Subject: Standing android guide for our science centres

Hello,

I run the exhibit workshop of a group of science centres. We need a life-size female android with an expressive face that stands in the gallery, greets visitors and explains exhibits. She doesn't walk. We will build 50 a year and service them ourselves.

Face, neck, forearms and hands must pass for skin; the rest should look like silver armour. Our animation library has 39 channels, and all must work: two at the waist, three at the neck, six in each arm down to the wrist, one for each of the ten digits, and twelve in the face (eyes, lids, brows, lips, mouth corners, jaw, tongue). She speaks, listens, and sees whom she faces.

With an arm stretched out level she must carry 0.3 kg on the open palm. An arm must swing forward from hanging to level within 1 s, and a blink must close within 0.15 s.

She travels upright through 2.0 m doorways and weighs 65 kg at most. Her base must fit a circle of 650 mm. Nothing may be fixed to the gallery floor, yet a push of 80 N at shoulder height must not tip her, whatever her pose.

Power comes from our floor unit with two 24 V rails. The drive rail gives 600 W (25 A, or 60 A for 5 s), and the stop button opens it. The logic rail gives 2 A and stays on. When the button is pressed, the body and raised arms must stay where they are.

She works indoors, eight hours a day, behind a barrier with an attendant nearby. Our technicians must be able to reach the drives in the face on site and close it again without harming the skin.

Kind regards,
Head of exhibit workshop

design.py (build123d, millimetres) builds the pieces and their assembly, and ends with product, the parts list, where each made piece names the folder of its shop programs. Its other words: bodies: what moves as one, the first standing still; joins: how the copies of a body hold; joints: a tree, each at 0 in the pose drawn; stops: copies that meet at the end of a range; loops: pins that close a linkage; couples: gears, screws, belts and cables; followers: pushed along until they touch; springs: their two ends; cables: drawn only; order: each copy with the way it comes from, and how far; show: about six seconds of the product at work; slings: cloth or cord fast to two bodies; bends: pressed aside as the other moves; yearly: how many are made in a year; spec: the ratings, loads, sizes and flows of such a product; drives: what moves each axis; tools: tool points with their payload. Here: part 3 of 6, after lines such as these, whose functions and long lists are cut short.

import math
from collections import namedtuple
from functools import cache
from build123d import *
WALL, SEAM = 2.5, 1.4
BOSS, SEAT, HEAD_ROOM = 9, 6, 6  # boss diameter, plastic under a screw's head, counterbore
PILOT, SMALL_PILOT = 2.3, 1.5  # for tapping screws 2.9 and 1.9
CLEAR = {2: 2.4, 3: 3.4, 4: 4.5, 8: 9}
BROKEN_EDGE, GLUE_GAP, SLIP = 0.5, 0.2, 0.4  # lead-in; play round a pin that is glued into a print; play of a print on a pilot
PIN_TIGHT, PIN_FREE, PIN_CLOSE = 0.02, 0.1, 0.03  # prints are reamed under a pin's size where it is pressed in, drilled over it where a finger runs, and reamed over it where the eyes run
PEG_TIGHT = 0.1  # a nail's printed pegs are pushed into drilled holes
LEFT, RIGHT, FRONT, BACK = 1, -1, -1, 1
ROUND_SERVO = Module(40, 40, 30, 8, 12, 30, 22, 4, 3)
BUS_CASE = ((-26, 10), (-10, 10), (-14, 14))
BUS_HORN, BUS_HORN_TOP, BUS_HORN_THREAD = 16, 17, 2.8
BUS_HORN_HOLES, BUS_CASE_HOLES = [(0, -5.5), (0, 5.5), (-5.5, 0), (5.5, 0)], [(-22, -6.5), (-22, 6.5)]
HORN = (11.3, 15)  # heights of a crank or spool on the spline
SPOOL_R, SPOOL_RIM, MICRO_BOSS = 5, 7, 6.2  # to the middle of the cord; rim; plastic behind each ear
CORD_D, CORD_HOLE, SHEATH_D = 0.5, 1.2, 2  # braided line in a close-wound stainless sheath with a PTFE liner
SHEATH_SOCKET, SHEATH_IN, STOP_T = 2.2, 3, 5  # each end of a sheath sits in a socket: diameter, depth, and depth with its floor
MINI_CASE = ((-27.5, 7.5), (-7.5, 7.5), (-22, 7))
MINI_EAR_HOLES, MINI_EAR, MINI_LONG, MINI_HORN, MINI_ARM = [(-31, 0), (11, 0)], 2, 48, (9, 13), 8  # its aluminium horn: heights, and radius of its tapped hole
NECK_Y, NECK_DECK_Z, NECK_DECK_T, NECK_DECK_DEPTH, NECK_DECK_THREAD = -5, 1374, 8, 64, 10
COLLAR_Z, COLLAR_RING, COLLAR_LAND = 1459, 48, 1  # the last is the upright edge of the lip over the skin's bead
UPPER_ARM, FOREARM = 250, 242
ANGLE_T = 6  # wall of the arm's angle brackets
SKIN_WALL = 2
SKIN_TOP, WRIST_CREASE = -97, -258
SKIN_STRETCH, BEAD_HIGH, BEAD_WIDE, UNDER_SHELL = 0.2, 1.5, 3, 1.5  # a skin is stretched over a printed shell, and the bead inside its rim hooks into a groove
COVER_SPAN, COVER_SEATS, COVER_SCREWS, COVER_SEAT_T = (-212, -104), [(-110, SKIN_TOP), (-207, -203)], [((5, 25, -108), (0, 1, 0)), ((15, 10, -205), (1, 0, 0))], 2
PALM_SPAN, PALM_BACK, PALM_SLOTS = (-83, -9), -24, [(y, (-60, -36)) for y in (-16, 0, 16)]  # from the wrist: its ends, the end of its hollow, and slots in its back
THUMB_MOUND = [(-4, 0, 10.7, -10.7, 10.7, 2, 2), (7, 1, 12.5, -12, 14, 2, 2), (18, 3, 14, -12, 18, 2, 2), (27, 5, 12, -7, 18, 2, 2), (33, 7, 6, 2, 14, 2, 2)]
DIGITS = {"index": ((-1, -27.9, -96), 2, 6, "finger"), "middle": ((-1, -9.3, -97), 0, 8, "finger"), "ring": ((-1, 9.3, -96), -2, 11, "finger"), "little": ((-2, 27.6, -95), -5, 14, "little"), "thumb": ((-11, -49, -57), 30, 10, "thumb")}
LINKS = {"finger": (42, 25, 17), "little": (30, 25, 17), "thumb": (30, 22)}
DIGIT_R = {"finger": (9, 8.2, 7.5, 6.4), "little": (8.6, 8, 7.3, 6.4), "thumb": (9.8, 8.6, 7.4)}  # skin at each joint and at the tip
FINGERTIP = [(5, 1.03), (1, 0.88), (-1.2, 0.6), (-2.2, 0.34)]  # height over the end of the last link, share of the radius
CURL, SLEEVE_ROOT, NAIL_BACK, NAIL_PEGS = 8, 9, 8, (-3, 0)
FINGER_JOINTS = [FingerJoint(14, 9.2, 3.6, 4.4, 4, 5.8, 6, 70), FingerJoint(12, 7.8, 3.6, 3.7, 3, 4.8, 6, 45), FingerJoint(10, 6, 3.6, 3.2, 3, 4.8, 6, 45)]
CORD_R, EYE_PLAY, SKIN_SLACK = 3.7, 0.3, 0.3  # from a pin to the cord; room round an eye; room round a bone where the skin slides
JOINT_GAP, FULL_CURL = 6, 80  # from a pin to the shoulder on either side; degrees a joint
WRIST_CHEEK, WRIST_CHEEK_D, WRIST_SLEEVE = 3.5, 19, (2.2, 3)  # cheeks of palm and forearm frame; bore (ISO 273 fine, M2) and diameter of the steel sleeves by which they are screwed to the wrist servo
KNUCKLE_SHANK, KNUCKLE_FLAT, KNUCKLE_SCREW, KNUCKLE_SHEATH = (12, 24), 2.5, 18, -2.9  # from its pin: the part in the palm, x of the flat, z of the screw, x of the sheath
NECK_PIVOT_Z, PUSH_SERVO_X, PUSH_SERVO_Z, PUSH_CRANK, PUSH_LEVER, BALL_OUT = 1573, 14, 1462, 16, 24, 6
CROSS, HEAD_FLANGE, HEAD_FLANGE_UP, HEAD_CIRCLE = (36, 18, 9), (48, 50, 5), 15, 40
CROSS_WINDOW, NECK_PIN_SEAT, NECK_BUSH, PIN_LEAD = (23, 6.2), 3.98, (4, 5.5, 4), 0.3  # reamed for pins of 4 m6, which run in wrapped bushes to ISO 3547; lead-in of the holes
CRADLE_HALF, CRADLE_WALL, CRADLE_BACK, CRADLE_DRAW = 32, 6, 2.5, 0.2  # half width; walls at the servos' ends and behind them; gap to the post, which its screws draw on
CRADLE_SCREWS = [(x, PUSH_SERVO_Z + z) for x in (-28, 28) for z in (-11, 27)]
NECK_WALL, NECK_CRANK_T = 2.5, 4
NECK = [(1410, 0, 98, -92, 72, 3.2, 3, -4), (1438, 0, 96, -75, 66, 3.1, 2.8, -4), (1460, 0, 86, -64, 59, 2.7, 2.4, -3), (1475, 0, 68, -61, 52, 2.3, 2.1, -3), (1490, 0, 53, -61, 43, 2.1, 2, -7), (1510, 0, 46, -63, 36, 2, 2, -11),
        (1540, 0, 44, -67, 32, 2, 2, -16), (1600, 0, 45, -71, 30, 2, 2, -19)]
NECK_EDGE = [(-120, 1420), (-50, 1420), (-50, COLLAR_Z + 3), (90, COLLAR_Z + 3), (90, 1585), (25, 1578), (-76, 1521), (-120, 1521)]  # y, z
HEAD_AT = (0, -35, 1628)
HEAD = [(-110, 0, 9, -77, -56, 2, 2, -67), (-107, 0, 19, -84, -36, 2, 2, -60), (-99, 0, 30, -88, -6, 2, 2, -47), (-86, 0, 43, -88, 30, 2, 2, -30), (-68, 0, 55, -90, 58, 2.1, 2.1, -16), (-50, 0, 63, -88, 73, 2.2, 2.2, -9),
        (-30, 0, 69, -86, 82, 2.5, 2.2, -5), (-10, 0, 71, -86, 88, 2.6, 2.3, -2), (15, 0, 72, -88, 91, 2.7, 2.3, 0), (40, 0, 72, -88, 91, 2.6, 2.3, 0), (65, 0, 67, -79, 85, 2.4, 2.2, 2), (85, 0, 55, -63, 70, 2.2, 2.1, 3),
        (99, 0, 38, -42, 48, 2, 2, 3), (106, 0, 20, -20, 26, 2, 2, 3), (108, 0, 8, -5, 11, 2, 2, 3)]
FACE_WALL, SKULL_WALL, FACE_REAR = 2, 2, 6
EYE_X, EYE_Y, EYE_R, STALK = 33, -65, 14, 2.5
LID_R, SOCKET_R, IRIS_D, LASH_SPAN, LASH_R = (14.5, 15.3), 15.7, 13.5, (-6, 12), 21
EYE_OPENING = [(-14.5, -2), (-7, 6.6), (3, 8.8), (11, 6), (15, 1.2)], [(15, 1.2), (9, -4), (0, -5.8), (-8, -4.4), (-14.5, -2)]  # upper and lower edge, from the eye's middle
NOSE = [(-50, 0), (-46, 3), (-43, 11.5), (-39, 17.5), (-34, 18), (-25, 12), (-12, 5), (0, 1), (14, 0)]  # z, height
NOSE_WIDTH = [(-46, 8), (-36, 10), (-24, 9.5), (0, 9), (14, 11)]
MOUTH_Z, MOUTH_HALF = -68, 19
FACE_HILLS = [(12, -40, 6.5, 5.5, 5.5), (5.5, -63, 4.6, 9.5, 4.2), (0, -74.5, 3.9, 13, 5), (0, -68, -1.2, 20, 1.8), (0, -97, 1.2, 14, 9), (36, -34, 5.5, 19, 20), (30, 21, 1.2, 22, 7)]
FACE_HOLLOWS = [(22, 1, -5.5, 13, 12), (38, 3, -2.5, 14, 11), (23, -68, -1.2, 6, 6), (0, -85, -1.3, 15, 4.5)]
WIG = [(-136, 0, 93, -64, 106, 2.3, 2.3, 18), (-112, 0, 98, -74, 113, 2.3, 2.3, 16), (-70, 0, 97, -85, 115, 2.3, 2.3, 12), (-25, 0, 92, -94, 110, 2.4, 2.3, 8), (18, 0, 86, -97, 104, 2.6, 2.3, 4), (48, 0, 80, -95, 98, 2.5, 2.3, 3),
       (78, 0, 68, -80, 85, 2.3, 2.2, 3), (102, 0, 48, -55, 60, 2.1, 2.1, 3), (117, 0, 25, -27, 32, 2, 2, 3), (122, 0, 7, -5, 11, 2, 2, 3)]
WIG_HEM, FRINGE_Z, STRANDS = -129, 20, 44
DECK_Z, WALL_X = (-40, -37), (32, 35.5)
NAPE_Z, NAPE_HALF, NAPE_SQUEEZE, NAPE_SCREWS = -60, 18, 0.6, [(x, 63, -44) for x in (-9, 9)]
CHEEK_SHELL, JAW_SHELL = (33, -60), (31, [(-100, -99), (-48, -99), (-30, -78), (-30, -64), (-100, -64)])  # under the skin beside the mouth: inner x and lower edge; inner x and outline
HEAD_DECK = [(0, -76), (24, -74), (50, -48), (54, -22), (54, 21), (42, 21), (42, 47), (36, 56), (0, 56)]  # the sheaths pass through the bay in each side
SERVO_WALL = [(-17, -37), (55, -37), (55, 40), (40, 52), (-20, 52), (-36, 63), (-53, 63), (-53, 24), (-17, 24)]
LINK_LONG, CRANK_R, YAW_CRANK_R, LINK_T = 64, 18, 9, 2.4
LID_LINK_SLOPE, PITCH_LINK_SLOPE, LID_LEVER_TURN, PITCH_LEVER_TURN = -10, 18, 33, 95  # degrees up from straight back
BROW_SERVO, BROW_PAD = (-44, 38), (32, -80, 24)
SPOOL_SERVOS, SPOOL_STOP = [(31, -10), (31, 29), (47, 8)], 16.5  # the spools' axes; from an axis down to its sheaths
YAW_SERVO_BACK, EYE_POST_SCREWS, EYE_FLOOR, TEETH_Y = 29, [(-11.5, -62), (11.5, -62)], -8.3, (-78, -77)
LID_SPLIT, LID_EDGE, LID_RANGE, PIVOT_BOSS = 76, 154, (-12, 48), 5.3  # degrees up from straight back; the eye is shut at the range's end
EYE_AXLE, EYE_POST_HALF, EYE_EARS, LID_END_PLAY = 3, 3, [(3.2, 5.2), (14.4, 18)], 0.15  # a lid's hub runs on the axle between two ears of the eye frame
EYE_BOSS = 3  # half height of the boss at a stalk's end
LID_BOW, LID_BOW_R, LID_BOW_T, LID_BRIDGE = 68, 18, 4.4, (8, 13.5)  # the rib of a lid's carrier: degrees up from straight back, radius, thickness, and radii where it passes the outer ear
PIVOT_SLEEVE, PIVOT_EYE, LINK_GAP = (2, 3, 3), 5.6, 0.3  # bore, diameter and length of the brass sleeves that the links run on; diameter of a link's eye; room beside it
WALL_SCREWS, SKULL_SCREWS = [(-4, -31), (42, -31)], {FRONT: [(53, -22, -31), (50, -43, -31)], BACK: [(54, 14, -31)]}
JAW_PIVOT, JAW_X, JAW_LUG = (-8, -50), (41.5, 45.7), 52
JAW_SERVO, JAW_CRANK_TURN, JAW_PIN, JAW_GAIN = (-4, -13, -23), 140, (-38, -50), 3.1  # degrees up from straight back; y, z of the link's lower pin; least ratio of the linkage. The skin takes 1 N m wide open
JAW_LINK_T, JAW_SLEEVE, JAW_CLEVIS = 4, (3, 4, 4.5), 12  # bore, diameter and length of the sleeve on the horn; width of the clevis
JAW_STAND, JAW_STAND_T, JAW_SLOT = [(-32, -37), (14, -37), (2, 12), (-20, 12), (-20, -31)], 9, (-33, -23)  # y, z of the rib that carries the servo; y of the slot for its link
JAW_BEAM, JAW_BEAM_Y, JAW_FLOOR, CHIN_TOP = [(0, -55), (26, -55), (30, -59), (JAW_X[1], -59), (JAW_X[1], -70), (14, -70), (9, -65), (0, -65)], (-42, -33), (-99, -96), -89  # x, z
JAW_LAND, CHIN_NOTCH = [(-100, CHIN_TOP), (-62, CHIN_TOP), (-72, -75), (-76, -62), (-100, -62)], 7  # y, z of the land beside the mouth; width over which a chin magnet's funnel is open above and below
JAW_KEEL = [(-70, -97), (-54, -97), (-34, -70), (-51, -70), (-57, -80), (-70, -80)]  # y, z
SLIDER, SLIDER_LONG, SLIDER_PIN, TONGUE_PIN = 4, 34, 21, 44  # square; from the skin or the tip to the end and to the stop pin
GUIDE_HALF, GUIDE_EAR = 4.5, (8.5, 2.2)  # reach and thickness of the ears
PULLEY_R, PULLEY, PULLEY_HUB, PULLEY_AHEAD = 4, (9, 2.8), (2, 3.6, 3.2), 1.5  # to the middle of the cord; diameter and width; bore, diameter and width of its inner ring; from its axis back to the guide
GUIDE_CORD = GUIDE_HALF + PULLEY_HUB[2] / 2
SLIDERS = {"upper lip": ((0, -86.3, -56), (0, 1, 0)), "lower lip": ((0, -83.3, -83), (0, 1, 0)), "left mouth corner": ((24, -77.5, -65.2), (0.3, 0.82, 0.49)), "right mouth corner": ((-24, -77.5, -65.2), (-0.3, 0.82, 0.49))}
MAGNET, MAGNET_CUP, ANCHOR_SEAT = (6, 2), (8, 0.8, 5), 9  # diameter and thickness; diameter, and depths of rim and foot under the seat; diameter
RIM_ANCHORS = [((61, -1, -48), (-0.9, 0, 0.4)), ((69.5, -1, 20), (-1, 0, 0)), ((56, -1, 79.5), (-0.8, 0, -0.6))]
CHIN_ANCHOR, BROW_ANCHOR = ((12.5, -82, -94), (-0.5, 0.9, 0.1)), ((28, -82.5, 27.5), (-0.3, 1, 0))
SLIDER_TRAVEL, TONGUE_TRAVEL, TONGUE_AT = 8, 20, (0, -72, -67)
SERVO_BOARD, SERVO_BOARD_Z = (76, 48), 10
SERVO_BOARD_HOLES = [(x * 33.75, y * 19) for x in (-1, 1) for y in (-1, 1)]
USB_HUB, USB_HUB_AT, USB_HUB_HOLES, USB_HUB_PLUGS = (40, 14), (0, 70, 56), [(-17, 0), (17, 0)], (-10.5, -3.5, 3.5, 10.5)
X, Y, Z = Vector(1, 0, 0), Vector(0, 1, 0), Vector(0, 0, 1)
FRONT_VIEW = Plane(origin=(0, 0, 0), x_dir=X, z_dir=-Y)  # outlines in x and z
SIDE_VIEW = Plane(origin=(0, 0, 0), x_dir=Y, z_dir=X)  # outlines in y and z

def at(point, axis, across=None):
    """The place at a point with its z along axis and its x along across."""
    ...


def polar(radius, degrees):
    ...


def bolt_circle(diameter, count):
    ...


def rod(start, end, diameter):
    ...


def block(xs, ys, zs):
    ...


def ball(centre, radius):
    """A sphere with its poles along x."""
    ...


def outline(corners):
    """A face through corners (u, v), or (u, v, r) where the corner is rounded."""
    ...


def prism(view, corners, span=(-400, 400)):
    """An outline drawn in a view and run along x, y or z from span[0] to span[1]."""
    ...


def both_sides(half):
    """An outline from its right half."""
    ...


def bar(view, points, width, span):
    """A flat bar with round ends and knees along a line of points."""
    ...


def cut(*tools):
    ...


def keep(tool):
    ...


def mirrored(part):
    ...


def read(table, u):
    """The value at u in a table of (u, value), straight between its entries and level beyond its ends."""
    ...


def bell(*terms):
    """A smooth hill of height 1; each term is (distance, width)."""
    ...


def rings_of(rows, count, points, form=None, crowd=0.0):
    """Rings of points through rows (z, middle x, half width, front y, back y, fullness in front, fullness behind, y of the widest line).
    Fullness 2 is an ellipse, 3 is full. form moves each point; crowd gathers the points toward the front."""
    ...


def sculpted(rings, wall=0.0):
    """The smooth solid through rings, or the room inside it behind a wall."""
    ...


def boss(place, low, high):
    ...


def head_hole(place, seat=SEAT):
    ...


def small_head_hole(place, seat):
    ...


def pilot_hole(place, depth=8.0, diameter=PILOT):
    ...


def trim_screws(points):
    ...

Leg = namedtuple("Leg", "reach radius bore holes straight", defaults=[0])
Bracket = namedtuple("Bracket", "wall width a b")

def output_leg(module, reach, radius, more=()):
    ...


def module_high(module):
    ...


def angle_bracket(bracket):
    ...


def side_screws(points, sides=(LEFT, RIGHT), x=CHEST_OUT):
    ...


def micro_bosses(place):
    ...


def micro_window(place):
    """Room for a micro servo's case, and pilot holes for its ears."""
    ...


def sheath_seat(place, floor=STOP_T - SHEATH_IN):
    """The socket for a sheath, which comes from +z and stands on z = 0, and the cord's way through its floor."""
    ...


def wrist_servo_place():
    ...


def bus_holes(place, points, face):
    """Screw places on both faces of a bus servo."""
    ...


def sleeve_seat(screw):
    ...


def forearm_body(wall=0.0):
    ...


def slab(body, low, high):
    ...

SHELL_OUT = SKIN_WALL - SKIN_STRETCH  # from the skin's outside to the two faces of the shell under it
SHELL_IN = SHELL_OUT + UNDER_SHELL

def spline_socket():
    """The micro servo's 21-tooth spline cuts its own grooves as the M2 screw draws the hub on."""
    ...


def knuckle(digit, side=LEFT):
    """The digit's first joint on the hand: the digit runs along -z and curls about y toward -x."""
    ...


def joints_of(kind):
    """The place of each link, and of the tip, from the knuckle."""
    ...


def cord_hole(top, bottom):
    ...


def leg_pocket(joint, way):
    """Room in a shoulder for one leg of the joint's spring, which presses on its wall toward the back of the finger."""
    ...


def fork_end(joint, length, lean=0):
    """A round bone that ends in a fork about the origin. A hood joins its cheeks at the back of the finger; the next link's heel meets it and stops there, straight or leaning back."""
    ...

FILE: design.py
def finger_link(length, joint, outer=None):
    """It tapers from its own joint to the outer one, or ends in a tip. Its tongue is two leaves with the joint's spring between them, joined by the heel."""
    across, foot = (-joint.tongue / 2, joint.tongue / 2), Plane.XY.offset(JOINT_GAP - length)
    with BuildPart() as link:
        add(bar(FRONT_VIEW, [(0, 0), (0, -JOINT_GAP)], 2 * joint.eye, across))
        cut(block((-9, 9), (-joint.slot / 2, joint.slot / 2), (-9, 9)), rod((0, -9, 0), (0, 9, 0), joint.pin + PIN_FREE))
        add(block((joint.pin / 2 + 1, 9), across, (-JOINT_GAP, 0)))
        keep(rod((0, 0, JOINT_GAP), (0, 0, -JOINT_GAP), joint.bone))
        if outer:
            add([Solid.make_cone(outer.bone / 2, joint.bone / 2, length - 2 * JOINT_GAP, foot), Pos(0, 0, -length) * fork_end(outer, JOINT_GAP)])
            cut(Pos(0, 0, -length) * leg_pocket(outer, 1))
        else:
            add(rod((0, 0, -length), (0, 0, -JOINT_GAP), joint.bone))
            fillet(link.faces().sort_by(Axis.Z)[0].edges(), joint.bone / 2 - 1)
            cut(*(rod((joint.bone / 2 - 4, 0, z), (9, 0, z), 2 - PEG_TIGHT) for z in peg_heights(length)))
            cut(rod((0, -9, 2.5 - length), (0, 9, 2.5 - length), CORD_HOLE))  # the cord comes out at the tip and is knotted through this hole
        cut(leg_pocket(joint, -1), cord_hole(0, -length))
    return link.part


def peg_heights(length):
    return [NAIL_BACK - length + along for along in NAIL_PEGS]


def knuckle_screw():
    return at((KNUCKLE_FLAT, 0, KNUCKLE_SCREW), X)


def make_knuckle():
    """The root of a digit: its shank plugs into the palm, where a flat clocks it and one screw holds it"""
    start, end = KNUCKLE_SHANK
    with BuildPart() as root:
        add(fork_end(FINGER_JOINTS[0], end, CURL))
        cut(block((KNUCKLE_FLAT, 9), (-9, 9), (start - 1, end)))
        chamfer(root.faces().sort_by(Axis.Z)[-1].edges(), BROKEN_EDGE)
        cut(rod((KNUCKLE_SHEATH, 0, end - SHEATH_IN), (KNUCKLE_SHEATH, 0, end), SHEATH_SOCKET), rod((KNUCKLE_SHEATH, 0, end - 1), (-CORD_R, 0, JOINT_GAP - 1), CORD_HOLE))
        cut(pilot_hole(knuckle_screw(), 4.5, SMALL_PILOT))
    return root.part


def make_finger_link_long():
    return finger_link(LINKS["finger"][0], *FINGER_JOINTS[:2])


def make_finger_link_short():
    return finger_link(LINKS["little"][0], *FINGER_JOINTS[:2])


def make_finger_link_middle():
    return finger_link(LINKS["finger"][1], *FINGER_JOINTS[1:])


def make_finger_tip():
    return finger_link(LINKS["finger"][-1], FINGER_JOINTS[2])


def make_thumb_tip():
    return finger_link(LINKS["thumb"][-1], FINGER_JOINTS[1])


def wrist_screws():
    return bus_holes(Pos(0, 0, FOREARM) * wrist_servo_place(), BUS_HORN_HOLES, BUS_HORN_TOP)


@cache
def make_palm_left():
    """A hollow shell that fills the hand's skin. The beads of both skins lie side by side in the groove round its cuff"""
    up, (low, high), crease, (start, end) = Pos(0, 0, FOREARM), PALM_SPAN, WRIST_CREASE + FOREARM, KNUCKLE_SHANK
    seat = rod((0, 0, 0), (0, 0, end + 2), FINGER_JOINTS[0].bone + 6) + block((0, 20), (-4, 4), (0, end))
    socket = rod((0, 0, 0), (0, 0, end), FINGER_JOINTS[0].bone + SLIP / 2) & block((-9, KNUCKLE_FLAT), (-9, 9), (0, end))
    with BuildPart() as palm:
        add(slab(up * hand_body(SHELL_OUT), low, crease - BEAD_WIDE))
        cut(slab(up * hand_body(SHELL_IN), low + UNDER_SHELL, PALM_BACK).cut(*(knuckle(digit) * seat for digit in DIGITS)))
        add([slab(up * forearm_body(SHELL_OUT + BEAD_HIGH), crease - BEAD_WIDE, crease + BEAD_WIDE), slab(up * forearm_body(SHELL_OUT), crease + BEAD_WIDE, high)])
        cut(bar(FRONT_VIEW, [(0, 0), (0, 9)], 29, (-BUS_CASE[2][1] - 1, BUS_CASE[2][1] + 1)))  # the wrist servo swings here
        add([bar(FRONT_VIEW, [(0, 0), (0, high)], WRIST_CHEEK_D, sorted((side * BUS_HORN_TOP, side * (BUS_HORN_TOP + WRIST_CHEEK)))) for side in (LEFT, RIGHT)])
        cut(prism(Plane.XY, [(-12.5, -12, 1.5), (-8, -12, 1.5), (-8, 8, 1.5), (-12.5, 8, 1.5)], (PALM_BACK - 1, high)))  # way for the sheaths
        cut(*(bar(SIDE_VIEW, [(y, z) for z in ends], 7, (3, 30)) for y, ends in PALM_SLOTS))  # the powder leaves here, and tweezers reach the sheaths
        for digit in DIGITS:
            cut(*(knuckle(digit) * hole for hole in (socket, rod((KNUCKLE_SHEATH, 0, start), (KNUCKLE_SHEATH, 0, end + 3), 3.5), small_head_hole(knuckle_screw(), COVER_SEAT_T))))
        cut(*map(sleeve_seat, wrist_screws()))
    return palm.part


def make_palm_right():
    return mirrored_y(make_palm_left())


def mirrored_y(part):
    """For the right hand, whose frame is the left one's turned half round."""
    with BuildPart() as other:
        add(part.mirror(Plane.XZ))
    return other.part


@cache
def hand_body(wall=0.0):
    thumb = Pos(0, 0, -FOREARM) * knuckle("thumb") * Pos(0, 0, SLEEVE_ROOT + 4.3)
    return forearm_body(wall) + thumb * sculpted(rings_of(THUMB_MOUND, 12, 24), wall)


def hand_skin_openings():
    """The seat of each digit's sleeve, a crease for each closed finger, and the thumb's way out of its mound."""
    places, room = {digit: Pos(0, 0, -FOREARM) * knuckle(digit) for digit in DIGITS}, FINGER_JOINTS[0].bone + 1
    seats = [places[digit] * rod((0, 0, -9), (0, 0, SLEEVE_ROOT + 0.2), 2 * DIGIT_R[kind][0] + 0.8) for digit, (*_, kind) in DIGITS.items()]
    creases = [place * Rot(0, FULL_CURL - CURL, 0) * rod((0, 0, 0), (0, 0, -room), room) for digit, place in places.items() if digit != "thumb"]
    return [*seats, *creases, places["thumb"] * rod((0, 0, 0), (0, 0, SLEEVE_ROOT + 5), room)]


def forearm_room():
    """The inside of the forearm's skin, which leaves a bead at each end."""
    return slab(forearm_body(SKIN_WALL), WRIST_CREASE + BEAD_WIDE, SKIN_TOP - BEAD_WIDE) + slab(forearm_body(SKIN_WALL + BEAD_HIGH), WRIST_CREASE, SKIN_TOP + 1)


def hand_room():
    return slab(hand_body(SKIN_WALL), -400, WRIST_CREASE - BEAD_WIDE) + slab(forearm_body(SKIN_WALL + BEAD_HIGH), WRIST_CREASE - BEAD_WIDE - 1, WRIST_CREASE + 1)


def make_forearm_skin():
    """Forearm, hand and digits are cast apart and bonded with silicone adhesive on the palm's cuff and at the knuckles"""
    with BuildPart() as skin:
        add(slab(forearm_body(), WRIST_CREASE, SKIN_TOP))
        cut(forearm_room())
    return skin.part


@cache
def make_hand_skin_left():
    with BuildPart() as skin:
        add(slab(hand_body(), -400, WRIST_CREASE))
        cut(hand_room())
        cut(*hand_skin_openings())
    return skin.part


def make_hand_skin_right():
    return mirrored_y(make_hand_skin_left())


def sleeve_body(kind):
    places, radii = joints_of(kind), DIGIT_R[kind]
    stations = [(Pos(0, 0, SLEEVE_ROOT + 5), radii[0]), *zip(places[:-1], radii), *((places[-2] * Pos(0, 0, rise - LINKS[kind][-1]), radii[-1] * share) for rise, share in FINGERTIP)]
    return sculpted(rings_of([(place.position.Z, place.position.X, r, -r, r, 2.1, 2.1) for place, r in reversed(stations)], 40, 16))


def nail_place(kind):
    """On the back of the last link; z points out of the skin."""
    return joints_of(kind)[-2] * at((DIGIT_R[kind][-1] - 0.7, 0, NAIL_BACK - LINKS[kind][-1]), X, Z)


def nail_pegs():
    """They pass the skin and are a push fit in the last link."""
    return [rod((x, 0, -3.5), (x, 0, 0.5), 2) for x in NAIL_PEGS]


def nail_seat(kind):
    return nail_place(kind) * prism(Plane.XY, [(-12, -4.6), (5.2, -4.6, 4), (5.2, 4.6, 4), (-12, 4.6)], (0, 4)).fuse(*nail_pegs())


def sleeve_room(kind):
    """The skin is stretched over the knuckle's shank and the last link, and slides on the links between them."""
    joints = list(zip(joints_of(kind)[:-1], FINGER_JOINTS))
    last, tip = joints[-1]
    with BuildPart() as room:
        add(last * rod((0, 0, 1 - JOINT_GAP), (0, 0, -LINKS[kind][-1]), tip.bone - SKIN_STRETCH))
        fillet(room.faces().sort_by(Axis.Z)[0].edges(), tip.bone / 2 - 1)
        add(rod((0, 0, JOINT_GAP - 1), (0, 0, SLEEVE_ROOT + 1), FINGER_JOINTS[0].bone - SKIN_STRETCH))
        for k, (place, joint) in enumerate(joints):
            for back, z in ((CURL, JOINT_GAP), (CURL / 2, 0), (0, -JOINT_GAP)):
                with BuildSketch(Plane(place * Rot(0, -back * (k > 0), 0) * Pos(0, 0, z))):
                    Circle(joint.bone / 2 + SKIN_SLACK)
        loft(ruled=True)
    return room.part


def sleeve(kind):
    with BuildPart() as skin:
        add(sleeve_body(kind))
        cut(block((-20, 20), (-20, 20), (SLEEVE_ROOT, 20)), nail_seat(kind))
        cut(sleeve_room(kind))
    return skin.part


def make_finger_skin():
    return sleeve("finger")


def make_little_finger_skin():
    return sleeve("little")


def make_thumb_skin():
    return sleeve("thumb")


def make_nail():
    with BuildPart() as nail:
        with BuildSketch():
            with Locations((-2.5, 0)):
                SlotOverall(15, 7.6)
        extrude(amount=2)
        keep(rod((-12, 0, -5.6), (8, 0, -5.2), 14))
        add(nail_pegs())
    return nail.part


# ---- Neck ----

NECK_FACE = NECK_DECK_Z + NECK_DECK_T + module_high(ROUND_SERVO)
UPRIGHT_Y = BUS_CASE[2][0] - ANGLE_T / 2  # middle of the post's upright, from the yaw axis
UPRIGHT_HOLES = [(PUSH_SERVO_Z - NECK_PIVOT_Z - u, side * PUSH_SERVO_X + v, d) for side in (LEFT, RIGHT) for u, v, d in [(0, 0, BUS_HORN + 1), *((*p, CLEAR[2]) for p in BUS_CASE_HOLES)]]
UPRIGHT_HOLES += [(z - NECK_PIVOT_Z, x, CLEAR[3]) for x, z in CRADLE_SCREWS]
NECK_POST = Bracket(ANGLE_T, 2 * CRADLE_HALF + 2, output_leg(ROUND_SERVO, ANGLE_T / 2 - UPRIGHT_Y, 17), Leg(NECK_PIVOT_Z - NECK_FACE, 6, NECK_PIN_SEAT, UPRIGHT_HOLES, straight=68))


def make_neck_post():
    return angle_bracket(NECK_POST)


def cradle_screws():
    return [at((x, BUS_CASE[2][0], z), -Y) for x, z in CRADLE_SCREWS]


def make_neck_cradle():
    """Boxes both pushrod servos in and clamps them to the post at both ends, so that the rods can't prise them off"""
    (top, bottom), (_, half), (front, back) = BUS_CASE
    low, high, wide = PUSH_SERVO_Z - bottom, PUSH_SERVO_Z - top, PUSH_SERVO_X + half + SLIP / 2
    with BuildPart() as cradle:
        add(block((-CRADLE_HALF, CRADLE_HALF), (front + CRADLE_DRAW, back + CRADLE_BACK), (low - CRADLE_WALL, high + CRADLE_WALL)))
        fillet(cradle.edges().filter_by(Axis.Y), 3)
        cut(block((-wide, wide), (front, back), (low - SLIP / 2, high + SLIP / 2)))
        chamfer(cradle.faces().sort_by(Axis.Y)[0].inner_wires()[0].edges(), BROKEN_EDGE)
        cut(block((-4, 4), (front, 4), (low - CRADLE_WALL, low)), block((-20, 20), (front, 8), (high, high + CRADLE_WALL)))  # the loom passes, and the plugs stand free
        cut(*(rod((side * PUSH_SERVO_X, back, PUSH_SERVO_Z), (side * PUSH_SERVO_X, BUS_HORN_TOP, PUSH_SERVO_Z), BUS_HORN + 1) for side in (LEFT, RIGHT)), *(pilot_hole(screw, 12) for screw in cradle_screws()))
    return cradle.part


def cross_hole(axis, length, diameter):
    """A reamed hole through the origin, with a lead-in at both ends."""
    leads = [Solid.make_cone(diameter / 2 + PIN_LEAD, diameter / 2, PIN_LEAD, Plane(origin=axis * way * length / 2, z_dir=-axis * way)) for way in (-1, 1)]
    return rod(-axis * length, axis * length, diameter).fuse(*leads)


def make_neck_cross():
    length, depth, high = CROSS
    with BuildPart() as cross:
        with BuildSketch():
            RectangleRounded(length, depth, 2)
            RectangleRounded(*CROSS_WINDOW, 2.2, mode=Mode.SUBTRACT)
        extrude(amount=high / 2, both=True)
        cut(cross_hole(Y, depth, NECK_BUSH[1]), cross_hole(X, length, NECK_PIN_SEAT))
    return cross.part


HEAD_FLANGE_LUG = CROSS[0] / 2 + 0.1
HEAD_LOOM_HOLE = (0, 17, 12)  # x, y from the pivot, diameter


def make_head_flange():
    """Its origin is the neck's pivot."""
    width, depth, thick = HEAD_FLANGE
    with BuildPart() as flange:
        with BuildSketch(Plane.XY.offset(HEAD_FLANGE_UP)):
            with Locations((0, 5)):
                RectangleRounded(width, depth, 2)
        extrude(amount=-HEAD_FLANGE_UP - 5)
        cut(block((-HEAD_FLANGE_LUG, HEAD_FLANGE_LUG), (-40, 40), (-9, HEAD_FLANGE_UP - thick)))
        cut(cross_hole(X, width, NECK_BUSH[1]), rod((-width, PUSH_LEVER, 0), (width, PUSH_LEVER, 0), 3))
        cut(*(rod((x, y, 0), (x, y, HEAD_FLANGE_UP), d) for x, y, d in [HEAD_LOOM_HOLE, *((*p, 4) for p in bolt_circle(HEAD_CIRCLE, 4))]))
    return flange.part


def make_neck_crank():
    with BuildPart() as crank:
        with BuildSketch():
            with Locations((PUSH_CRANK / 2, 0)):
                SlotCenterToCenter(PUSH_CRANK, 8)
            Circle(BUS_HORN / 2)
            fillet(vertices().filter_by(lambda v: 0 < v.X < PUSH_CRANK / 2), 4)
            with Locations(*BUS_HORN_HOLES):
                Circle(CLEAR[2] / 2, mode=Mode.SUBTRACT)
            with Locations((PUSH_CRANK, 0)):
                Circle(1.5, mode=Mode.SUBTRACT)
        extrude(amount=NECK_CRANK_T)
    return crank.part


def neck_form(x, y, z):
    """The two neck muscles, the pit between them and the collarbones."""
    muscle = 2.5 * bell((abs(x) - read([(1455, 12), (1530, 34)], z), 9), (z - 1485, 34))
    return x, y - (y < -20) * read([(-45, 1), (-20, 0)], y) * (muscle - 3 * bell((x, 9), (z - 1466, 10)) + 1.5 * bell((abs(x) - 32, 18), (z - 1456, 6))), z


@cache
def neck_body(wall=0.0):
    return sculpted(rings_of(NECK, 24, 48, neck_form, crowd=0.3), wall)


def neck_region():
    return prism(SIDE_VIEW, NECK_EDGE)


def neck_room(low, high, stretch=0.0, land=0.0):
    """The inside of the neck's skin between two heights, which leaves a bead all round on the collar's rim; a land blunts the lip over the bead."""
    bead, wall = COLLAR_Z + 3, NECK_WALL - stretch
    upper = slab(neck_body(wall), bead + BEAD_WIDE + land, high)
    lip = [Solid.extrude(upper.faces().sort_by(Axis.Z)[0], -Z * land)] if land else []
    return slab(neck_body(wall), low, bead).fuse(slab(neck_body(wall + BEAD_HIGH), bead, bead + BEAD_WIDE), *lip, upper)


def make_neck_skin():
    """Cast apart from the face and bonded to it under the jaw with silicone adhesive"""
    with BuildPart() as skin:
        add(neck_body() & neck_region())
        cut(neck_room(NECK[0][0], NECK[-1][0]))
    return skin.part


# ---- Face, skull and wig ----


def hills(table, x, z):
    return sum(high * bell((x - side * u, wide), (z - w, tall)) for u, w, high, wide, tall in table for side in (LEFT, RIGHT))


def face_form(x, y, z, outside=True):
    """Nose, lips, cheeks and eyelids stand on the outside only; hollows go through the skin."""
    share = read([(-55, 1), (-25, 0)], y)
    y -= share * hills(FACE_HOLLOWS, x, z)
    if outside:
        nose = sum(read(NOSE, z + step) for step in (-1.5, 0, 1.5)) / 3 * math.exp(-abs(x / read(NOSE_WIDTH, z)) ** 2.3)
        y -= share * (nose + hills(FACE_HILLS, x, z) * (1 - nose / 30))
        lid = EYE_Y - (SOCKET_R + 2.2) + (abs(x) - EYE_X) ** 2 / 42 + z**2 / 32
        y -= share * math.log1p(math.exp(min(y - lid, 40) / 1.5)) * 1.5
    return x, y, z


@cache
def face_body():
    return sculpted(rings_of(HEAD, 110, 96, face_form, crowd=0.62))


@cache
def head_body(wall):
    return sculpted(rings_of(HEAD, 44, 56, lambda x, y, z: face_form(x, y, z, outside=False), crowd=0.45), wall)


def eye_centre(side):
    return Vector(side * EYE_X, EYE_Y, 0)


def almond(side, drop=0.0):
    """The eye's opening, from the eye's middle forward."""
    edges = [Edge.make_spline([(side * x, 0, z - drop) for x, z in edge]) for edge in EYE_OPENING]
    return Solid.extrude(Face(Wire(edges)), -Y * 50)


def face_openings():
    """Eyes, mouth, and the notch for the neck."""
    lips = [Edge.make_three_point_arc((-MOUTH_HALF, -70, MOUTH_Z + 0.4), (0, -70, MOUTH_Z + gap), (MOUTH_HALF, -70, MOUTH_Z + 0.4)) for gap in (0.8, -1.2)]
    throat = Pos(-Vector(HEAD_AT)) * neck_body()
    return [*(Pos(eye_centre(side)) * almond(side) for side in (LEFT, RIGHT)), Solid.extrude(Face(Wire(lips)), -Y * 50), throat]


def anchors(*seats):
    """The places of these seats, the left one and then the right one; z points into the head."""
    return [at((side * x, y, z), (side * u, v, w)) for (x, y, z), (u, v, w) in seats for side in (LEFT, RIGHT)]


def magnet_cup(place, more=0.0):
    diameter, rim, foot = MAGNET_CUP
    return place * rod((0, 0, rim), (0, 0, foot), diameter + more)


def magnet_pocket(place):
    """It holds its own magnet, and its rim takes the sideways pull of the skin's magnet; a funnel leads the skin's seat in."""
    floor = (ANCHOR_SEAT + SLIP) / 2
    return place * (rod((0, 0, 0), (0, 0, 2 * MAGNET[1]), MAGNET[0] + GLUE_GAP) + at((0, 0, MAGNET_CUP[1]), -Z) * Solid.make_cone(floor, floor + 1, 4))


def face_room():
    seats = [*anchors(*RIM_ANCHORS, CHIN_ANCHOR, BROW_ANCHOR), *map(slider_place, SLIDERS)]
    return head_body(FACE_WALL).fuse(*(ball(eye_centre(side), SOCKET_R) for side in (LEFT, RIGHT))).cut(*(seat * rod((0, 0, -12), (0, 0, 0), ANCHOR_SEAT) for seat in seats))


def make_face_skin():
    """The ears lie under the hair and are left off"""
    with BuildPart() as skin:
        add(face_body() & block((-100, 100), (-150, FACE_REAR), (-130, 130)))
        cut(face_room())
        cut(*face_openings())
    return skin.part


def skull_screws(way):
    """Four screws hold each half, and no three lie in line."""
    sides = [screw for x, y, z in SKULL_SCREWS[way] for screw in side_screws([(y, z)], x=x)]
    return sides if way == FRONT else sides + trim_screws(NAPE_SCREWS)


def nape(wall, thick):
    """A curved plate at the back of the neck. One face lies that far inside the skin's outside, and the other that far behind it."""
    body = Pos(-Vector(HEAD_AT)) * neck_body(wall)
    inner, outer = (Pos(0, y, 0) * body for y in sorted((0, thick)))
    return (outer & block((-NAPE_HALF, NAPE_HALF), (30, 80), (NAPE_Z, DECK_Z[1]))) - inner


def skull_half(way, supports=()):
    """The front lies under the skin, and the cap is flush with it."""
    screws, under = skull_screws(way), FACE_WALL - 0.1 if way == FRONT else 0
    outer = head_body(under) & block((-100, 100), sorted((FACE_REAR + way * 0.2, way * 150)), (CHEEK_SHELL[1] if way == FRONT else DECK_Z[0], 130))
    return outer - head_body(under + SKULL_WALL).cut(*(boss(screw, 0, 30) for screw in screws[: 2 * len(SKULL_SCREWS[way])]), *supports)


def make_skull_front():
    with BuildPart() as skull:
        add(skull_half(FRONT))
        cut(prism(FRONT_VIEW, both_sides([(0, -19), (55, -19, 10), (55, 38, 10), (0, 38)]), (-120, -30)))  # window for eyes and brows
        cut(prism(FRONT_VIEW, both_sides([(0, -70), (CHEEK_SHELL[0], -70), (CHEEK_SHELL[0], DECK_Z[0], 8), (0, DECK_Z[0])])))  # and for the mouth
        add([magnet_cup(place, WALL) for place in anchors(*RIM_ANCHORS)])
        cut(*(head_hole(screw, 3) for screw in skull_screws(FRONT)), *map(magnet_pocket, anchors(*RIM_ANCHORS)))
    return skull.part


def usb_hub_place():
    return at(USB_HUB_AT, -Y, X)


def make_skull_cap():
    posts = [usb_hub_place() * Pos(x, y, 0) for x, y in USB_HUB_HOLES]
    with BuildPart() as cap:
        add(skull_half(BACK, [block((-15, 15), (65.5, 90), (DECK_Z[0], DECK_Z[1] + 1)), *(post * rod((0, 0, -40), (0, 0, 0), 6) for post in posts)]))
        add([nape(NAPE_SQUEEZE, 4), *(boss(screw, 0, 5) for screw in trim_screws(NAPE_SCREWS))])  # this jaw clamps the neck's skin on the deck's tab
        cut(*(head_hole(screw, 3) for screw in skull_screws(BACK)), *(pilot_hole(post, 7, 1.8) for post in posts), *(screw * rod((0, 0, -5), (0, 0, 0), BOSS + 1) for screw in trim_screws(NAPE_SCREWS)))
    return cap.part


def strands(x, y, z):
    turn = math.atan2(x, 3 - y)
    swell = 1 + 0.008 * math.cos(STRANDS * turn) + 0.004 * math.cos(13 * turn)
    return x * swell, 3 + (y - 3) * swell, z


def make_wig():
    """The bob as it hangs; its cap grips the crown."""
    room = [(z, 0, half + 1.5, front - 2, back + 1, *rest) for z, _, half, front, back, *rest in HEAD if 15 <= z <= 65] + [(z, 0, half - 0.3, front + 0.3, back - 0.3, *rest) for z, _, half, front, back, *rest in HEAD if z > 65]
    room = [(-140, 0, 72, -80, 78, 2.4, 2.3, 0), (-40, 0, 74, -90, 90, 3.1, 2.3, 0), *room]
    fringe = [(x, FRINGE_Z - (x / 30) ** 2 + (5 if k % 2 else 0) + (3 if k % 6 == 1 else 0)) for k, x in enumerate(range(0, 61, 4))]
    opening = prism(Plane.XY, both_sides([(0, -140), (110, -140), (110, -68), (60, -46), (58, 0), (0, 0)]), (-150, 40))
    with BuildPart() as wig:
        add(sculpted(rings_of(WIG, 22, 4 * STRANDS, strands)))
        cut(sculpted(rings_of(room, 26, 40)))
        cut(opening & prism(FRONT_VIEW, both_sides([(0, -160), (120, -160), (120, -150), (74, -100), (66, -20), *fringe[::-1]])))
        cut(block((-150, 150), (-150, 150), (-160, WIG_HEM)))
    return wig.part


# ---- Head mechanism. Eye pieces have their origin on the eyes' axis, lids and eyeballs at the eye's middle ----

NECK_PIVOT_IN_HEAD = Vector(0, NECK_Y + UPRIGHT_Y, NECK_PIVOT_Z) - Vector(HEAD_AT)
LID_SERVO, PITCH_SERVO = ((EYE_Y + u, v) for u, v in (polar(LINK_LONG, LID_LINK_SLOPE), polar(LINK_LONG, PITCH_LINK_SLOPE)))
SLEEVE_RUNS = PIVOT_SLEEVE[1] + PIN_CLOSE
LINK_X = WALL_X[1] + HORN[1] - LINK_T - LINK_GAP  # outer face of a lid's link
PITCH_LINK_X = WALL_X[0] - HORN[1] + LINK_T + LINK_GAP  # inner face of the eye frame's link
CORD_X = WALL_X[1] + sum(HORN) / 2
CORDED = {LEFT: {"left mouth corner": 0, "upper lip": 2}, RIGHT: {"right mouth corner": 0, "lower lip": 1, "tongue": 2}}  # which of SPOOL_SERVOS drives what


def wall_servos(side):
    """The places of the micro servos on one wall, by what they drive."""
    outward = lambda point, short_end: at((side * WALL_X[1], *point), X * side, short_end)
    places = {"lid": outward(LID_SERVO, -Y), "brow": outward(BROW_SERVO, -Z), **{name: outward(SPOOL_SERVOS[k], -Z) for name, k in CORDED[side].items()}}
    return places | ({"eye pitch": at((WALL_X[0], *PITCH_SERVO), -X, -Y)} if side == LEFT else {})


def servo_board_place():
    return at((0, SERVO_WALL[1][0] + 3, SERVO_BOARD_Z), Y, -X)


def spool_stops(side, y, z):
    """Where the two sheaths of the spool at y, z come up to its stop: the first into a socket, the second into an adjuster that tightens both cords."""
    return [at((side * CORD_X, y + way * SPOOL_R, z - SPOOL_STOP), -Z) for way in (-1, 1)]


def servo_wall(side):
    posts = [servo_board_place() * Pos(x, y, 0) for x, y in SERVO_BOARD_HOLES if x * side < 0]
    with BuildPart() as wall:
        add(prism(SIDE_VIEW, SERVO_WALL, sorted(side * x for x in WALL_X)))
        add([post * rod((0, 0, -7), (0, 0, 0), 5.5) & block((-60, 60), (53.5, 70), (-60, 60)) for post in posts])
        add([boss for place in wall_servos(side).values() for boss in micro_bosses(place)])
        for y, z in (SPOOL_SERVOS[k] for k in CORDED[side].values()):
            socket, adjuster = spool_stops(side, y, z)
            add(block((side * WALL_X[1], side * (CORD_X + 3)), (y - SPOOL_R - 2.5, y + SPOOL_R + 3), (z - SPOOL_STOP, z - SPOOL_STOP + STOP_T)))
            cut(sheath_seat(socket * Pos(0, 0, -SHEATH_IN)), pilot_hole(adjuster, STOP_T, 2.6))  # the adjuster forms its own thread, which grips it
        cut(*(hole for place in wall_servos(side).values() for hole in micro_window(place)))
        cut(*(pilot_hole(screw, 5, CLEAR[3]) for screw in side_screws(WALL_SCREWS, [side], WALL_X[1])), *(pilot_hole(post, 5.5, 1.8) for post in posts))
    return wall.part


def make_servo_wall_left():
    return servo_wall(LEFT)


def make_servo_wall_right():
    return servo_wall(RIGHT)


def slider_place(name):
    """z runs from the pad back along the slider; x is level, and points away from the middle of the face."""
    if name == "tongue":
        return at(TONGUE_AT, Y, X)
    point, way = SLIDERS[name]
    return at(point, way, Vector(way).cross(Z) * (RIGHT if point[0] < 0 else LEFT))


def slider_range(name):
    """Lips and tongue go forward, mouth corners back and up."""
    return (-TONGUE_TRAVEL, 0) if name == "tongue" else (2 - SLIDER_TRAVEL, 2) if "lip" in name else (0, SLIDER_TRAVEL)


def stop_pin(name):
    return TONGUE_PIN if name == "tongue" else SLIDER_PIN


def guide_ends(name):
    return [stop_pin(name) + end + way * 3.5 for end, way in zip(slider_range(name), (-1, 1))]


def pulley_y(name):
    """The pulley lies over the upper lip's slider, and under the others."""
    downward = math.copysign(PULLEY_R, -Plane(slider_place(name)).y_dir.Z)
    return -downward if name == "upper lip" else downward


def pulley_place(name):
    """On the guide's flank; z runs out along the pulley's screw."""
    return slider_place(name) * at((-GUIDE_HALF, pulley_y(name), guide_ends(name)[0] - PULLEY_AHEAD), -X)


def guide_sheaths(name):
    """Where the two sheaths of a slider end."""
    return [slider_place(name) * Pos(x, y, guide_ends(name)[1]) for x, y in ((GUIDE_CORD, 0), (-GUIDE_CORD, 2 * pulley_y(name)))]


def guide(name):
    """A square sleeve. Both sheaths sit in sockets on the ears at its rear; one cord pulls the slider back, and the other runs round a pulley at the front and pulls it forward."""
    (front, rear), (reach, thick), high, y = guide_ends(name), GUIDE_EAR, (-GUIDE_HALF, GUIDE_HALF), pulley_y(name)
    ears = [block((-reach, reach), high, (rear - thick, rear)), prism(Plane.XY, [(-reach, 0), (-reach, 2.6 * y), (-GUIDE_HALF + 1, 2.6 * y), (GUIDE_HALF, 0)], (rear - thick, rear))]
    sleeve = [block(high, high, (front, rear)), bar(SIDE_VIEW, [(y, front - PULLEY_AHEAD), (y, front + 2)], 5, high), *ears]
    return [slider_place(name) * part for part in sleeve] + [sheath_boss(place) for place in guide_sheaths(name)]


def sheath_boss(place):
    return place * rod((0, 0, -2), (0, 0, SHEATH_IN), SHEATH_SOCKET + 2)


def jaw_servo_place():
    return at(JAW_SERVO, -X, -Z)


def jaw_servo_screws():
    return [jaw_servo_place() * Pos(x, y, 0) for x, y in MINI_EAR_HOLES]


def jaw_horn_place():
    return at(JAW_SERVO, -X, (0, *polar(1, JAW_CRANK_TURN)))


def jaw_link_ends():
    """The middles of its eyes, on the horn's sleeve and in the jaw's clevis."""
    top = (jaw_horn_place() * Pos(MINI_ARM, 0, MINI_HORN[1] + JAW_SLEEVE[2] / 2)).position
    return top, Vector(top.X, *JAW_PIN)

def guide_holes(name):
    """A square way for the slider, a slot for its stop pin, the sheaths' sockets and a pilot for the pulley's screw."""
    half = (SLIDER + SLIP) / 2
    first, last = (stop_pin(name) + end for end in slider_range(name))
    slot = bar(SIDE_VIEW, [(0, first), (0, last)], 2 + SLIP, (-6, 6)) & block((-6, 6), (-2, 2), (first - 1, last + 1))
    return [slider_place(name) * hole for hole in (block((-half, half), (-half, half), (0, 52)), slot)] + [*(sheath_seat(place, GUIDE_EAR[1]) for place in guide_sheaths(name)), pilot_hole(pulley_place(name), 2 * GUIDE_HALF, SMALL_PILOT)]


def make_head_deck():
    low, top = DECK_Z
    pivot, upper = NECK_PIVOT_IN_HEAD, [name for name in SLIDERS if name != "lower lip"]
    loom, liner = Vector(HEAD_LOOM_HOLE[0], pivot.Y + HEAD_LOOM_HOLE[1], 0), low - HEAD_FLANGE[2] - 1
    servo, link, ((far, near), (_, half), _) = jaw_servo_place(), jaw_link_ends()[0].X, MINI_CASE
    with BuildPart() as deck:
        add(prism(Plane.XY, both_sides(HEAD_DECK), DECK_Z))
        for side in (LEFT, RIGHT):
            add([block((side * (WALL_X[0] - 7), side * WALL_X[0]), (y - 5, y + 5), (top, z + 5)) for y, z in WALL_SCREWS])
            add([block((side * (x - 8), side * x), (y - 5, y + 5), (top, z + 5)) for x, y, z in SKULL_SCREWS[FRONT] + SKULL_SCREWS[BACK]])
            add(bar(SIDE_VIEW, [JAW_PIVOT, (JAW_PIVOT[0], low - 2)], 9, sorted((side * (JAW_X[1] + 0.3), side * JAW_LUG))))
        for name in upper:
            middle = (slider_place(name) * Pos(0, 0, SLIDER_PIN + sum(slider_range(name)) / 2)).position
            add([*guide(name), block((middle.X - 2.5, middle.X + 2.5), (middle.Y - 4, middle.Y + 4), (middle.Z + 2, low))])
        add([block((side * 8, side * 13), (-74, -69), (MOUTH_Z + 7, low)) for side in (LEFT, RIGHT)])  # feet for the upper teeth
        add([nape(NECK_WALL, -3), block((-15, 15), (50, 60), DECK_Z), *(boss(screw, -9, 0) for screw in trim_screws(NAPE_SCREWS))])  # the top of the neck's skin lies on this tab, and so goes with the head
        add(prism(SIDE_VIEW, JAW_STAND, (JAW_SERVO[0], JAW_SERVO[0] + JAW_STAND_T)))
        cut(servo * block((far - SLIP / 2, near + SLIP / 2), (-half - SLIP / 2, half + SLIP / 2), (-JAW_STAND_T, 0)), *(pilot_hole(screw, JAW_STAND_T) for screw in jaw_servo_screws()))
        add(rod(loom + Z * top, loom + Z * liner, HEAD_LOOM_HOLE[2] - SLIP))  # lines the flange's hole for the looms
        cut(rod(loom + Z * top, loom + Z * liner, HEAD_LOOM_HOLE[2] - SLIP - 2))
        cut(*(hole for name in upper for hole in guide_holes(name)))
        cut(bar(Plane.XY, [(link, y) for y in JAW_SLOT], JAW_LINK_T + 4, DECK_Z))
        cut(*(rod((x, y, low), (x, y, top), CLEAR[3]) for x, y in EYE_POST_SCREWS), rod((-60, *JAW_PIVOT), (60, *JAW_PIVOT), 3 - PIN_TIGHT))
        cut(*(rod((x, pivot.Y + y, low), (x, pivot.Y + y, top), CLEAR[4]) for x, y in bolt_circle(HEAD_CIRCLE, 4)))
        cut(*(pilot_hole(screw) for screw in side_screws(WALL_SCREWS, x=WALL_X[0]) + skull_screws(FRONT) + skull_screws(BACK)))
    return deck.part


def make_eye_post():
    """Drawn in the head's frame; the eyes' axle is pressed through its top."""
    foot = DECK_Z[1]
    with BuildPart() as post:
        add([block((-15.5, 15.5), (EYE_Y - 4, EYE_Y + 7), (foot, foot + 8)), bar(SIDE_VIEW, [(EYE_Y, foot + 5), (EYE_Y, 0)], 8, (-EYE_POST_HALF, EYE_POST_HALF))])
        cut(rod((-9, EYE_Y, 0), (9, EYE_Y, 0), EYE_AXLE - PIN_TIGHT), *(rod((x, y, foot), (x, y, foot + 8), PILOT) for x, y in EYE_POST_SCREWS))
    return post.part


def yaw_servo_place():
    return at((0, YAW_SERVO_BACK, 2), -Z, X)


def make_eye_frame():
    lever = (PITCH_LINK_X - LINK_GAP - PIVOT_BOSS, PITCH_LINK_X - LINK_GAP)
    tip = polar(CRANK_R, PITCH_LEVER_TURN)
    with BuildPart() as frame:
        add(block((-EYE_X, EYE_X), (16.5, 21), (-STALK, STALK)))
        add(block((-23, 13), (17, YAW_SERVO_BACK + 9), (2, 5)))
        for side in (LEFT, RIGHT):
            add(bar(Plane.XY, [(side * EYE_X, 18.5), (side * EYE_X, 0)], 5, (-STALK, STALK)))
            add(bar(Plane.XY, [(side * EYE_X, 3), (side * EYE_X, 0)], 5, (-EYE_BOSS, EYE_BOSS)))
            add([bar(SIDE_VIEW, [(0, 0), (9, -3), (18, 0)], 6.4, sorted(side * x for x in ear)) for ear in EYE_EARS])
        add([bar(SIDE_VIEW, [(19, 0), (14, 14), tip], 4.6, lever), *micro_bosses(yaw_servo_place())])
        cut(rod((-EYE_X - STALK, 0, 0), (EYE_EARS[1][1], 0, 0), EYE_AXLE + PIN_CLOSE))  # reamer and axle come in through the right stalk
        cut(rod((lever[0], *tip), (lever[1], *tip), SMALL_PILOT), *micro_window(yaw_servo_place()))
        cut(*(rod((side * EYE_X, 0, -EYE_BOSS), (side * EYE_X, 0, EYE_BOSS), 2 - PIN_TIGHT) for side in (LEFT, RIGHT)))
    return frame.part


IRIS_SEAT, CAMERA_LEAD = -10.5, [(3, 7, 7), (2, -6, 2.2)]


def make_eyeball():
    with BuildPart() as eye:
        add(ball((0, 0, 0), EYE_R))
        cut(block((-20, 20), (5, 20), (-EYE_BOSS - 0.2, 20)), block((-20, 20), (3, 20), (-20, EYE_FLOOR)))
        cut(prism(Plane.XY, [(-3.2, -3.2, 2), (3.2, -3.2, 2), (3.6, 0), (12, 6), (-12, 6), (-3.6, 0)], (-EYE_BOSS - 0.2, EYE_BOSS + 0.2)))  # the frame's stalk swings here
        cut(rod((0, 0, -20), (0, 0, 20), 2 + PIN_CLOSE), rod((0, YAW_CRANK_R, EYE_FLOOR), (0, YAW_CRANK_R, 0), SMALL_PILOT))
        cut(rod((0, IRIS_SEAT, 0), (0, -20, 0), IRIS_D + 0.1), rod((0, -5, 0), (0, IRIS_SEAT, 0), 6.4), rod(*CAMERA_LEAD, 1.6))  # camera and its lead
    return eye.part


def micro_crank(radius, hole, thick):
    """Its arm is flush with the top of the hub."""
    low, top = HORN
    with BuildPart() as crank:
        add([bar(Plane.XY, [(0, 0), (radius, 0)], 5, (max(top - thick, low), top)), rod((0, 0, low), (0, 0, top), 8), rod((radius, 0, top - thick), (radius, 0, top), PIVOT_EYE)])
        cut(*spline_socket(), rod((radius, 0, top - thick), (radius, 0, top), hole))
    return crank.part


def make_face_crank():
    return micro_crank(CRANK_R, SLEEVE_RUNS, LINK_T)


def make_eye_crank():
    return micro_crank(YAW_CRANK_R, SMALL_PILOT, MICRO_BOSS)


def make_face_link():
    """Its face toward the crank lies on z = 0, the crank's pin at the origin."""
    with BuildPart() as link:
        add([bar(Plane.XY, [(0, 0), (LINK_LONG, 0)], 4.6, (-LINK_T, 0)), rod((0, 0, -PIVOT_BOSS + 0.2), (0, 0, 0), 4.6), rod((LINK_LONG, 0, -LINK_T), (LINK_LONG, 0, 0), PIVOT_EYE)])
        cut(rod((0, 0, -PIVOT_BOSS), (0, 0, 0), SMALL_PILOT), rod((LINK_LONG, 0, -LINK_T), (LINK_LONG, 0, 0), SLEEVE_RUNS))
    return link.part


TIE_Z, TIE_END = 2 - HORN[1] - LINK_GAP, EYE_FLOOR - LINK_GAP  # top of the tie bar at the crank and at the eyeballs
TIE_EYES = [(0, YAW_SERVO_BACK + YAW_CRANK_R, TIE_Z), *((side * EYE_X, YAW_CRANK_R, TIE_END) for side in (LEFT, RIGHT))]


def make_eye_tie_bar():
    back = YAW_SERVO_BACK + YAW_CRANK_R
    with BuildPart() as tie:
        add(bar(Plane.XY, [(-EYE_X, back), (EYE_X, back)], 5, (TIE_Z - LINK_T, TIE_Z)))
        for side in (LEFT, RIGHT):
            add(bar(Plane.XY, [(side * EYE_X, YAW_CRANK_R), (side * EYE_X, 17)], 4.6, (TIE_END - LINK_T, TIE_END)))
            add(prism(SIDE_VIEW, [(16, TIE_END), (16, TIE_END - LINK_T), (back - 4, TIE_Z - LINK_T), (back, TIE_Z - LINK_T), (back, TIE_Z), (back - 3, TIE_Z + 0.4)], (side * EYE_X - 2, side * EYE_X + 2)))
        add([rod((x, y, z - LINK_T), (x, y, z), PIVOT_EYE) for x, y, z in TIE_EYES])
        cut(*(rod((x, y, -20), (x, y, 0), SLEEVE_RUNS) for x, y, _ in TIE_EYES))
    return tie.part


def lid_band(start, end, radius=LID_R[1], half=13):
    """A slice of a ball round the eye between two angles, counted up from straight back."""
    return ball((0, 0, 0), radius) & prism(SIDE_VIEW, [(0, 0), polar(40, end), polar(40, start)], (-half, half))


LID_HUB = (EYE_EARS[0][1] + LID_END_PLAY - EYE_X, EYE_EARS[1][0] - LID_END_PLAY - EYE_X)


@cache
def make_lid_carrier_left():
    """A stiff bow runs from the hub over the frame's ear and the eyeball to the lever."""
    face, tip, (near, far) = LINK_X - LINK_T - LINK_GAP - EYE_X, polar(CRANK_R, LID_LEVER_TURN), LID_BRIDGE
    with BuildPart() as carrier:
        with BuildSketch(Plane.XY.rotated((LID_BOW, 0, 0))):
            Circle(LID_BOW_R)
            Polygon((LID_HUB[0], near), (face, near), (face, LID_BOW_R + 1), (LID_HUB[0], LID_BOW_R + 1), align=None, mode=Mode.INTERSECT)
            add(outline([(LID_HUB[0], 0), (LID_HUB[1], 0), (LID_HUB[1], near, 1.5), (0, near), (0, far), (LID_HUB[0], far, 8)]))
        extrude(amount=LID_BOW_T / 2, both=True)
        add([lid_band(LID_BOW, LID_SPLIT + 9, LID_R[1] + 1, 11.5), rod((LID_HUB[0], 0, 0), (LID_HUB[1], 0, 0), 7.5)])
        add(bar(SIDE_VIEW, [polar(12, 66), polar(16.5, 56), tip], 4.6, (face - PIVOT_BOSS, face)))
        cut(lid_band(LID_SPLIT, LID_EDGE))  # the lid is glued into this rebate
        cut(ball((0, 0, 0), LID_R[0]), rod((LID_HUB[0], 0, 0), (LID_HUB[1], 0, 0), EYE_AXLE + PIN_CLOSE), rod((face - PIVOT_BOSS, *tip), (face, *tip), SMALL_PILOT))
    return carrier.part


def make_lid_carrier_right():
    return mirrored(make_lid_carrier_left())


def make_eyelid():
    with BuildPart() as lid:
        add(lid_band(LID_SPLIT, LID_EDGE))
        cut(ball((0, 0, 0), LID_R[0]))
    return lid.part


def make_lashes_left():
    """A strip of hairs glued along the lid's edge; the hairs are drawn as one sheet"""
    edge = polar(LID_R[1], LID_EDGE)[1]
    with BuildPart() as lashes:
        with BuildSketch(FRONT_VIEW):
            Ellipse(LID_R[1] + 0.5, edge + 0.8)
            Ellipse(LID_R[1], edge, mode=Mode.SUBTRACT)
        extrude(amount=LASH_R)
        keep(ball((0, 0, 0), LASH_R) & block(LASH_SPAN, (-LASH_R, -3), (0, LASH_R)))
        cut(ball((0, 0, 0), LID_R[1]))
    return lashes.part


def make_lashes_right():
    return mirrored(make_lashes_left())


@cache
def make_brow_lever_left():
    """Drawn in the head's frame."""
    x, y, z = BROW_PAD
    out = [WALL_X[1] + high for high in HORN]
    with BuildPart() as lever:
        add([bar(SIDE_VIEW, [BROW_SERVO, (-62, 29)], 5, out), rod((out[0], *BROW_SERVO), (out[1], *BROW_SERVO), 8)])
        add(bar(Plane.XY, [(sum(out) / 2, -61), (x + 4, y + 7), (x - 6, y + 3.5)], 3.6, (z + 1, z + 6.5)))
        add(magnet_cup(at(*BROW_ANCHOR)))
        cut(magnet_pocket(at(*BROW_ANCHOR)), *(wall_servos(LEFT)["brow"] * hole for hole in spline_socket()))
    return lever.part


def make_brow_lever_right():
    return mirrored(make_brow_lever_left())


def make_skin_slider():
    """Its cup takes one of the skin's magnets; its two cords are tied and glued to the stop pin's ends."""
    with BuildPart() as slider:
        with BuildSketch(Plane.XY.offset(MAGNET_CUP[2])):
            Rectangle(SLIDER, SLIDER)
        extrude(amount=SLIDER_LONG - MAGNET_CUP[2])
        add(magnet_cup(Location()))
        cut(magnet_pocket(Location()), rod((-3, 0, SLIDER_PIN), (3, 0, SLIDER_PIN), 2 + GLUE_GAP))
    return slider.part


def make_tongue():
    with BuildPart() as tongue:
        with BuildSketch(Plane.XZ):
            with Locations((0, 8)):
                RectangleRounded(15, 16, 7)
        extrude(amount=1.8, both=True)
        fillet(tongue.edges().filter_by(Plane.XZ), 1.4)
        add(block((-SLIDER / 2, SLIDER / 2), (-SLIDER / 2, SLIDER / 2), (10, TONGUE_PIN + 4)))
        cut(rod((-3, 0, TONGUE_PIN), (3, 0, TONGUE_PIN), 2 + GLUE_GAP))
    return tongue.part


def chin_notch(place):
    """An upright groove across the chin, as deep as the funnel of the magnet's pocket."""
    inward = z_of(place)
    return at(place.position, inward, inward.cross(Z)) * block((-CHIN_NOTCH / 2, CHIN_NOTCH / 2), (-ANCHOR_SEAT, ANCHOR_SEAT), (-3, MAGNET_CUP[1]))


def make_jaw():
    """The link pushes on a beam that joins both arms, and a keel under the tongue leads on to the chin."""
    (mouth, edge), (low, top), (_, pin) = JAW_SHELL, JAW_FLOOR, jaw_link_ends()
    beam = sum(JAW_BEAM_Y) / 2
    with BuildPart() as jaw:
        add(head_body(FACE_WALL - 0.1) & prism(SIDE_VIEW, edge, (-80, 80)))  # chin and jaw line
        cut(head_body(FACE_WALL - 0.1 + SKULL_WALL).cut(block((-80, 80), (-100, JAW_KEEL[1][0] + 1), JAW_FLOOR), *(block((side * 40, side * 80), JAW_BEAM_Y, (-90, -65)) for side in (LEFT, RIGHT))), block((-mouth, mouth), (-100, -50), (CHIN_TOP, 0)))
        cut(prism(SIDE_VIEW, JAW_LAND))
        add([bar(SIDE_VIEW, [JAW_PIVOT, (beam, -64)], 9, sorted(side * x for x in JAW_X)) for side in (LEFT, RIGHT)])
        add([prism(FRONT_VIEW, both_sides(JAW_BEAM), JAW_BEAM_Y), bar(SIDE_VIEW, [JAW_PIN, (JAW_PIN[0], -58)], 8, (pin.X - JAW_CLEVIS / 2, pin.X + JAW_CLEVIS / 2))])
        add([*guide("lower lip"), *guide("tongue"), prism(SIDE_VIEW, JAW_KEEL, (-3.5, 3.5))])
        add(block((-13, 13), (-74, -68), (-79, MOUTH_Z - 8)))  # foot for the lower teeth
        add([magnet_cup(place, 1.5) for place in anchors(CHIN_ANCHOR)])
        cut(*guide_holes("lower lip"), *guide_holes("tongue"), *map(magnet_pocket, anchors(CHIN_ANCHOR)))
        cut(*map(chin_notch, anchors(CHIN_ANCHOR)))
        cut(block((pin.X - (JAW_LINK_T + SLIP) / 2, pin.X + (JAW_LINK_T + SLIP) / 2), (-60, 0), (JAW_BEAM[0][1], 0)), rod(pin - X * JAW_CLEVIS / 2, pin + X * JAW_CLEVIS / 2, 3 - PIN_TIGHT))
        cut(rod((-60, *JAW_PIVOT), (60, *JAW_PIVOT), 3.3), pulley_place("tongue") * rod((0, 0, 20), (0, 0, 60), HEAD_ROOM))  # pivots, and a way for the driver
    return jaw.part
